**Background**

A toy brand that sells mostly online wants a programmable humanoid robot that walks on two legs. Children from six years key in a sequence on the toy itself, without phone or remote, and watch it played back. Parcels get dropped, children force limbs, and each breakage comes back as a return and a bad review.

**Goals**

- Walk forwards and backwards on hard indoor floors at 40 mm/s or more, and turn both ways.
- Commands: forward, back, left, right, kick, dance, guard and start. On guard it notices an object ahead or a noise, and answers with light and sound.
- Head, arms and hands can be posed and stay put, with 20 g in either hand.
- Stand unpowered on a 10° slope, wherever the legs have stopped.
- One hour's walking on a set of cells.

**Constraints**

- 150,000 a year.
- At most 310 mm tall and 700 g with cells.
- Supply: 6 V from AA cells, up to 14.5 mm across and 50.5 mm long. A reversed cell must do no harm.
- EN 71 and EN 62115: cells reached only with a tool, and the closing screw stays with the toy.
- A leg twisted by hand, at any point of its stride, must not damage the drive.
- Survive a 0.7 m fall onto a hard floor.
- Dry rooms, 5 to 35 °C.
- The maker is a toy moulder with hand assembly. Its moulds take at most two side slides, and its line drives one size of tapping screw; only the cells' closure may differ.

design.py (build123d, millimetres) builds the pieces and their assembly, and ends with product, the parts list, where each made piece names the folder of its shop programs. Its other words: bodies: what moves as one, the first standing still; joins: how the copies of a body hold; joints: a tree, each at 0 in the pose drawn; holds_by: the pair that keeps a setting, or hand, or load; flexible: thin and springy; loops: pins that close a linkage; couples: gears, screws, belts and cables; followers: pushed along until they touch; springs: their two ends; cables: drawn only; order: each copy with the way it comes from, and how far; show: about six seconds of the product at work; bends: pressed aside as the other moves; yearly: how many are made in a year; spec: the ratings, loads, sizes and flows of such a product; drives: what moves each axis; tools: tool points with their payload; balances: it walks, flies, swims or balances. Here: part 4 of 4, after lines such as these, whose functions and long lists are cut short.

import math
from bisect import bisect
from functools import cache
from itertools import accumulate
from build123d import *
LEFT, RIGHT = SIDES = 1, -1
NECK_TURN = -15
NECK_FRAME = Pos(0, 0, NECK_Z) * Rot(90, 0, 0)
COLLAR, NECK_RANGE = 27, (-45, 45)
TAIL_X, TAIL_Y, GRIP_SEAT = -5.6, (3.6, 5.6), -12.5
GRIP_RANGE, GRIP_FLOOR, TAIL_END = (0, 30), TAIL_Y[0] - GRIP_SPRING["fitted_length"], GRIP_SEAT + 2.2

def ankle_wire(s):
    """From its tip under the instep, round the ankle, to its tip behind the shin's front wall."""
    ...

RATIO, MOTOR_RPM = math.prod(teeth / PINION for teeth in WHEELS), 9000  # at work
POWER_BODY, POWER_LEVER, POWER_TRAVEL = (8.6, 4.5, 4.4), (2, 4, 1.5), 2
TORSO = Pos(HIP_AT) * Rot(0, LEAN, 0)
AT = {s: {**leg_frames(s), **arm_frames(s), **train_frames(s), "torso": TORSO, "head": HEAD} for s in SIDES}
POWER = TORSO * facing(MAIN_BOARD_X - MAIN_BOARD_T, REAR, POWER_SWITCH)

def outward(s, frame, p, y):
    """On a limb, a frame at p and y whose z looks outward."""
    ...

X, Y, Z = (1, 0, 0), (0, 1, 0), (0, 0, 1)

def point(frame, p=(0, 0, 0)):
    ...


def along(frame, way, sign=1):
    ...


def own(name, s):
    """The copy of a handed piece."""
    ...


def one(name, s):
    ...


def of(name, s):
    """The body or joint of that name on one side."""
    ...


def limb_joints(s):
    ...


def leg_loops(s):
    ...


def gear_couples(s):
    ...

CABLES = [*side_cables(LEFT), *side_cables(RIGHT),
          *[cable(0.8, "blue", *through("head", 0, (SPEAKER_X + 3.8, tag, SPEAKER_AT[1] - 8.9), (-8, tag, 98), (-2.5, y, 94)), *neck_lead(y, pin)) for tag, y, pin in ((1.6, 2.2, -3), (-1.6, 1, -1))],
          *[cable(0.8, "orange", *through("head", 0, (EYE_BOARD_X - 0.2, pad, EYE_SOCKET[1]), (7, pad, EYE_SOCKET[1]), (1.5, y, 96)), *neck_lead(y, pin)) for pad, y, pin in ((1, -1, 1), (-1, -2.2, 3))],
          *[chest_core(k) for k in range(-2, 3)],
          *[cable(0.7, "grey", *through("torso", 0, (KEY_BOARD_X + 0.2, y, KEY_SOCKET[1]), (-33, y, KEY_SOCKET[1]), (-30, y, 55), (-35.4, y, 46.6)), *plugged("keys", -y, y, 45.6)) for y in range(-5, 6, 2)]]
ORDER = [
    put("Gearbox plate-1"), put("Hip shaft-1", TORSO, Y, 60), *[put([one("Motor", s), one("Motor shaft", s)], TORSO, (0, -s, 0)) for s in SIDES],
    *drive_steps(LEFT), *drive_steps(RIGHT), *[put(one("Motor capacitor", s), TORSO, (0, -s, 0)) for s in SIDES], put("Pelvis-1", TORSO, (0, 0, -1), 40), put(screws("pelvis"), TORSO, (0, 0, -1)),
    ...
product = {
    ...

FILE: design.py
    "joints": [{"name": "neck", "type": "hinge", "on": "torso", "moves": "head", "at": point(TORSO * NECK_FRAME), "axis": along(TORSO, Z), "range": [limit - NECK_TURN for limit in NECK_RANGE], "holds_by": ["Detent spring-1", "Helmet rear-1"]},
               {"name": "power", "type": "slide", "on": "torso", "moves": "power lever", "at": point(POWER), "axis": along(POWER, X), "range": [0, POWER_TRAVEL], "holds_by": ["Power switch-1", "Power switch lever-1"]},
               *limb_joints(LEFT), *limb_joints(RIGHT)],
    "loops": leg_loops(LEFT) + leg_loops(RIGHT),
    "couples": gear_couples(LEFT) + gear_couples(RIGHT),
    "followers": [{"joint": of("home lever", s), "between": [one("Home switch lever", s), own("crank", s)], "toward": -1} for s in SIDES],
    "bends": [["Detent spring-1", f"Helmet {half}-1"] for half in ("front", "rear")] + [[f"Detent spring-{2 + (s == RIGHT)}", own(f"shoulder {half}", s)] for s in SIDES for half in ("front", "rear")],
    "springs": [{"copy": one("Grip spring", s), "from": [of("hand", s), point(outward(s, "hand", (TAIL_X, GRIP_SEAT), GRIP_FLOOR))],
                 "to": [of("fingers", s), point(outward(s, "hand", (TAIL_X, GRIP_SEAT), TAIL_Y[0]))]} for s in SIDES]
               + [{"copy": own("ankle spring", s), "from": [of("foot", s), point(AT[s]["foot"], ankle_wire(s) @ 0)], "to": [of("shin", s), point(AT[s]["foot"], ankle_wire(s) @ 1)]} for s in SIDES],
    # rated: the motor's 0.7 mN m at best efficiency, through four stages of 90 % each; peak: the clutch slips there, short of the 0.37 N m at stall
    "drives": [{"joint": of("crank", s), "by": [one("Motor", s), one("Motor shaft", s)], "rated": 0.07, "peak": 0.16, "speed": round(MOTOR_RPM * 6 / RATIO)} for s in SIDES],
    "tools": [{"on": own("palm", s), "at": point(AT[s]["hand"], (0, -4 * s, -28)), "payload_kg": 0.02} for s in SIDES],
    "balances": True,
    "cables": CABLES,
    "order": ORDER,
    "show": [{"light": True, "seconds": 0.4},
             {"move": {"left crank": 720, "right crank": 720}, "seconds": 2.4, "steady": True},
             {"move": {"neck": -25, "right shoulder swing": 90, "right elbow": 45, "right wrist": 60, "right grip": 25, "left shoulder spread": 30}, "seconds": 1.2},
             {"move": {"left crank": 1080, "right crank": 1080, "neck": 45, "left elbow": 40, "right grip": 0}, "seconds": 1.2},
             {"move": {"neck": 0, "right shoulder swing": 0, "right elbow": 0, "right wrist": 0, "left shoulder spread": 0, "left elbow": 0}, "seconds": 1}],
    "spec": {"grams": 600, "volts": 6, "size": [None, None, 280]},  # the mass is an estimate, with cells
}
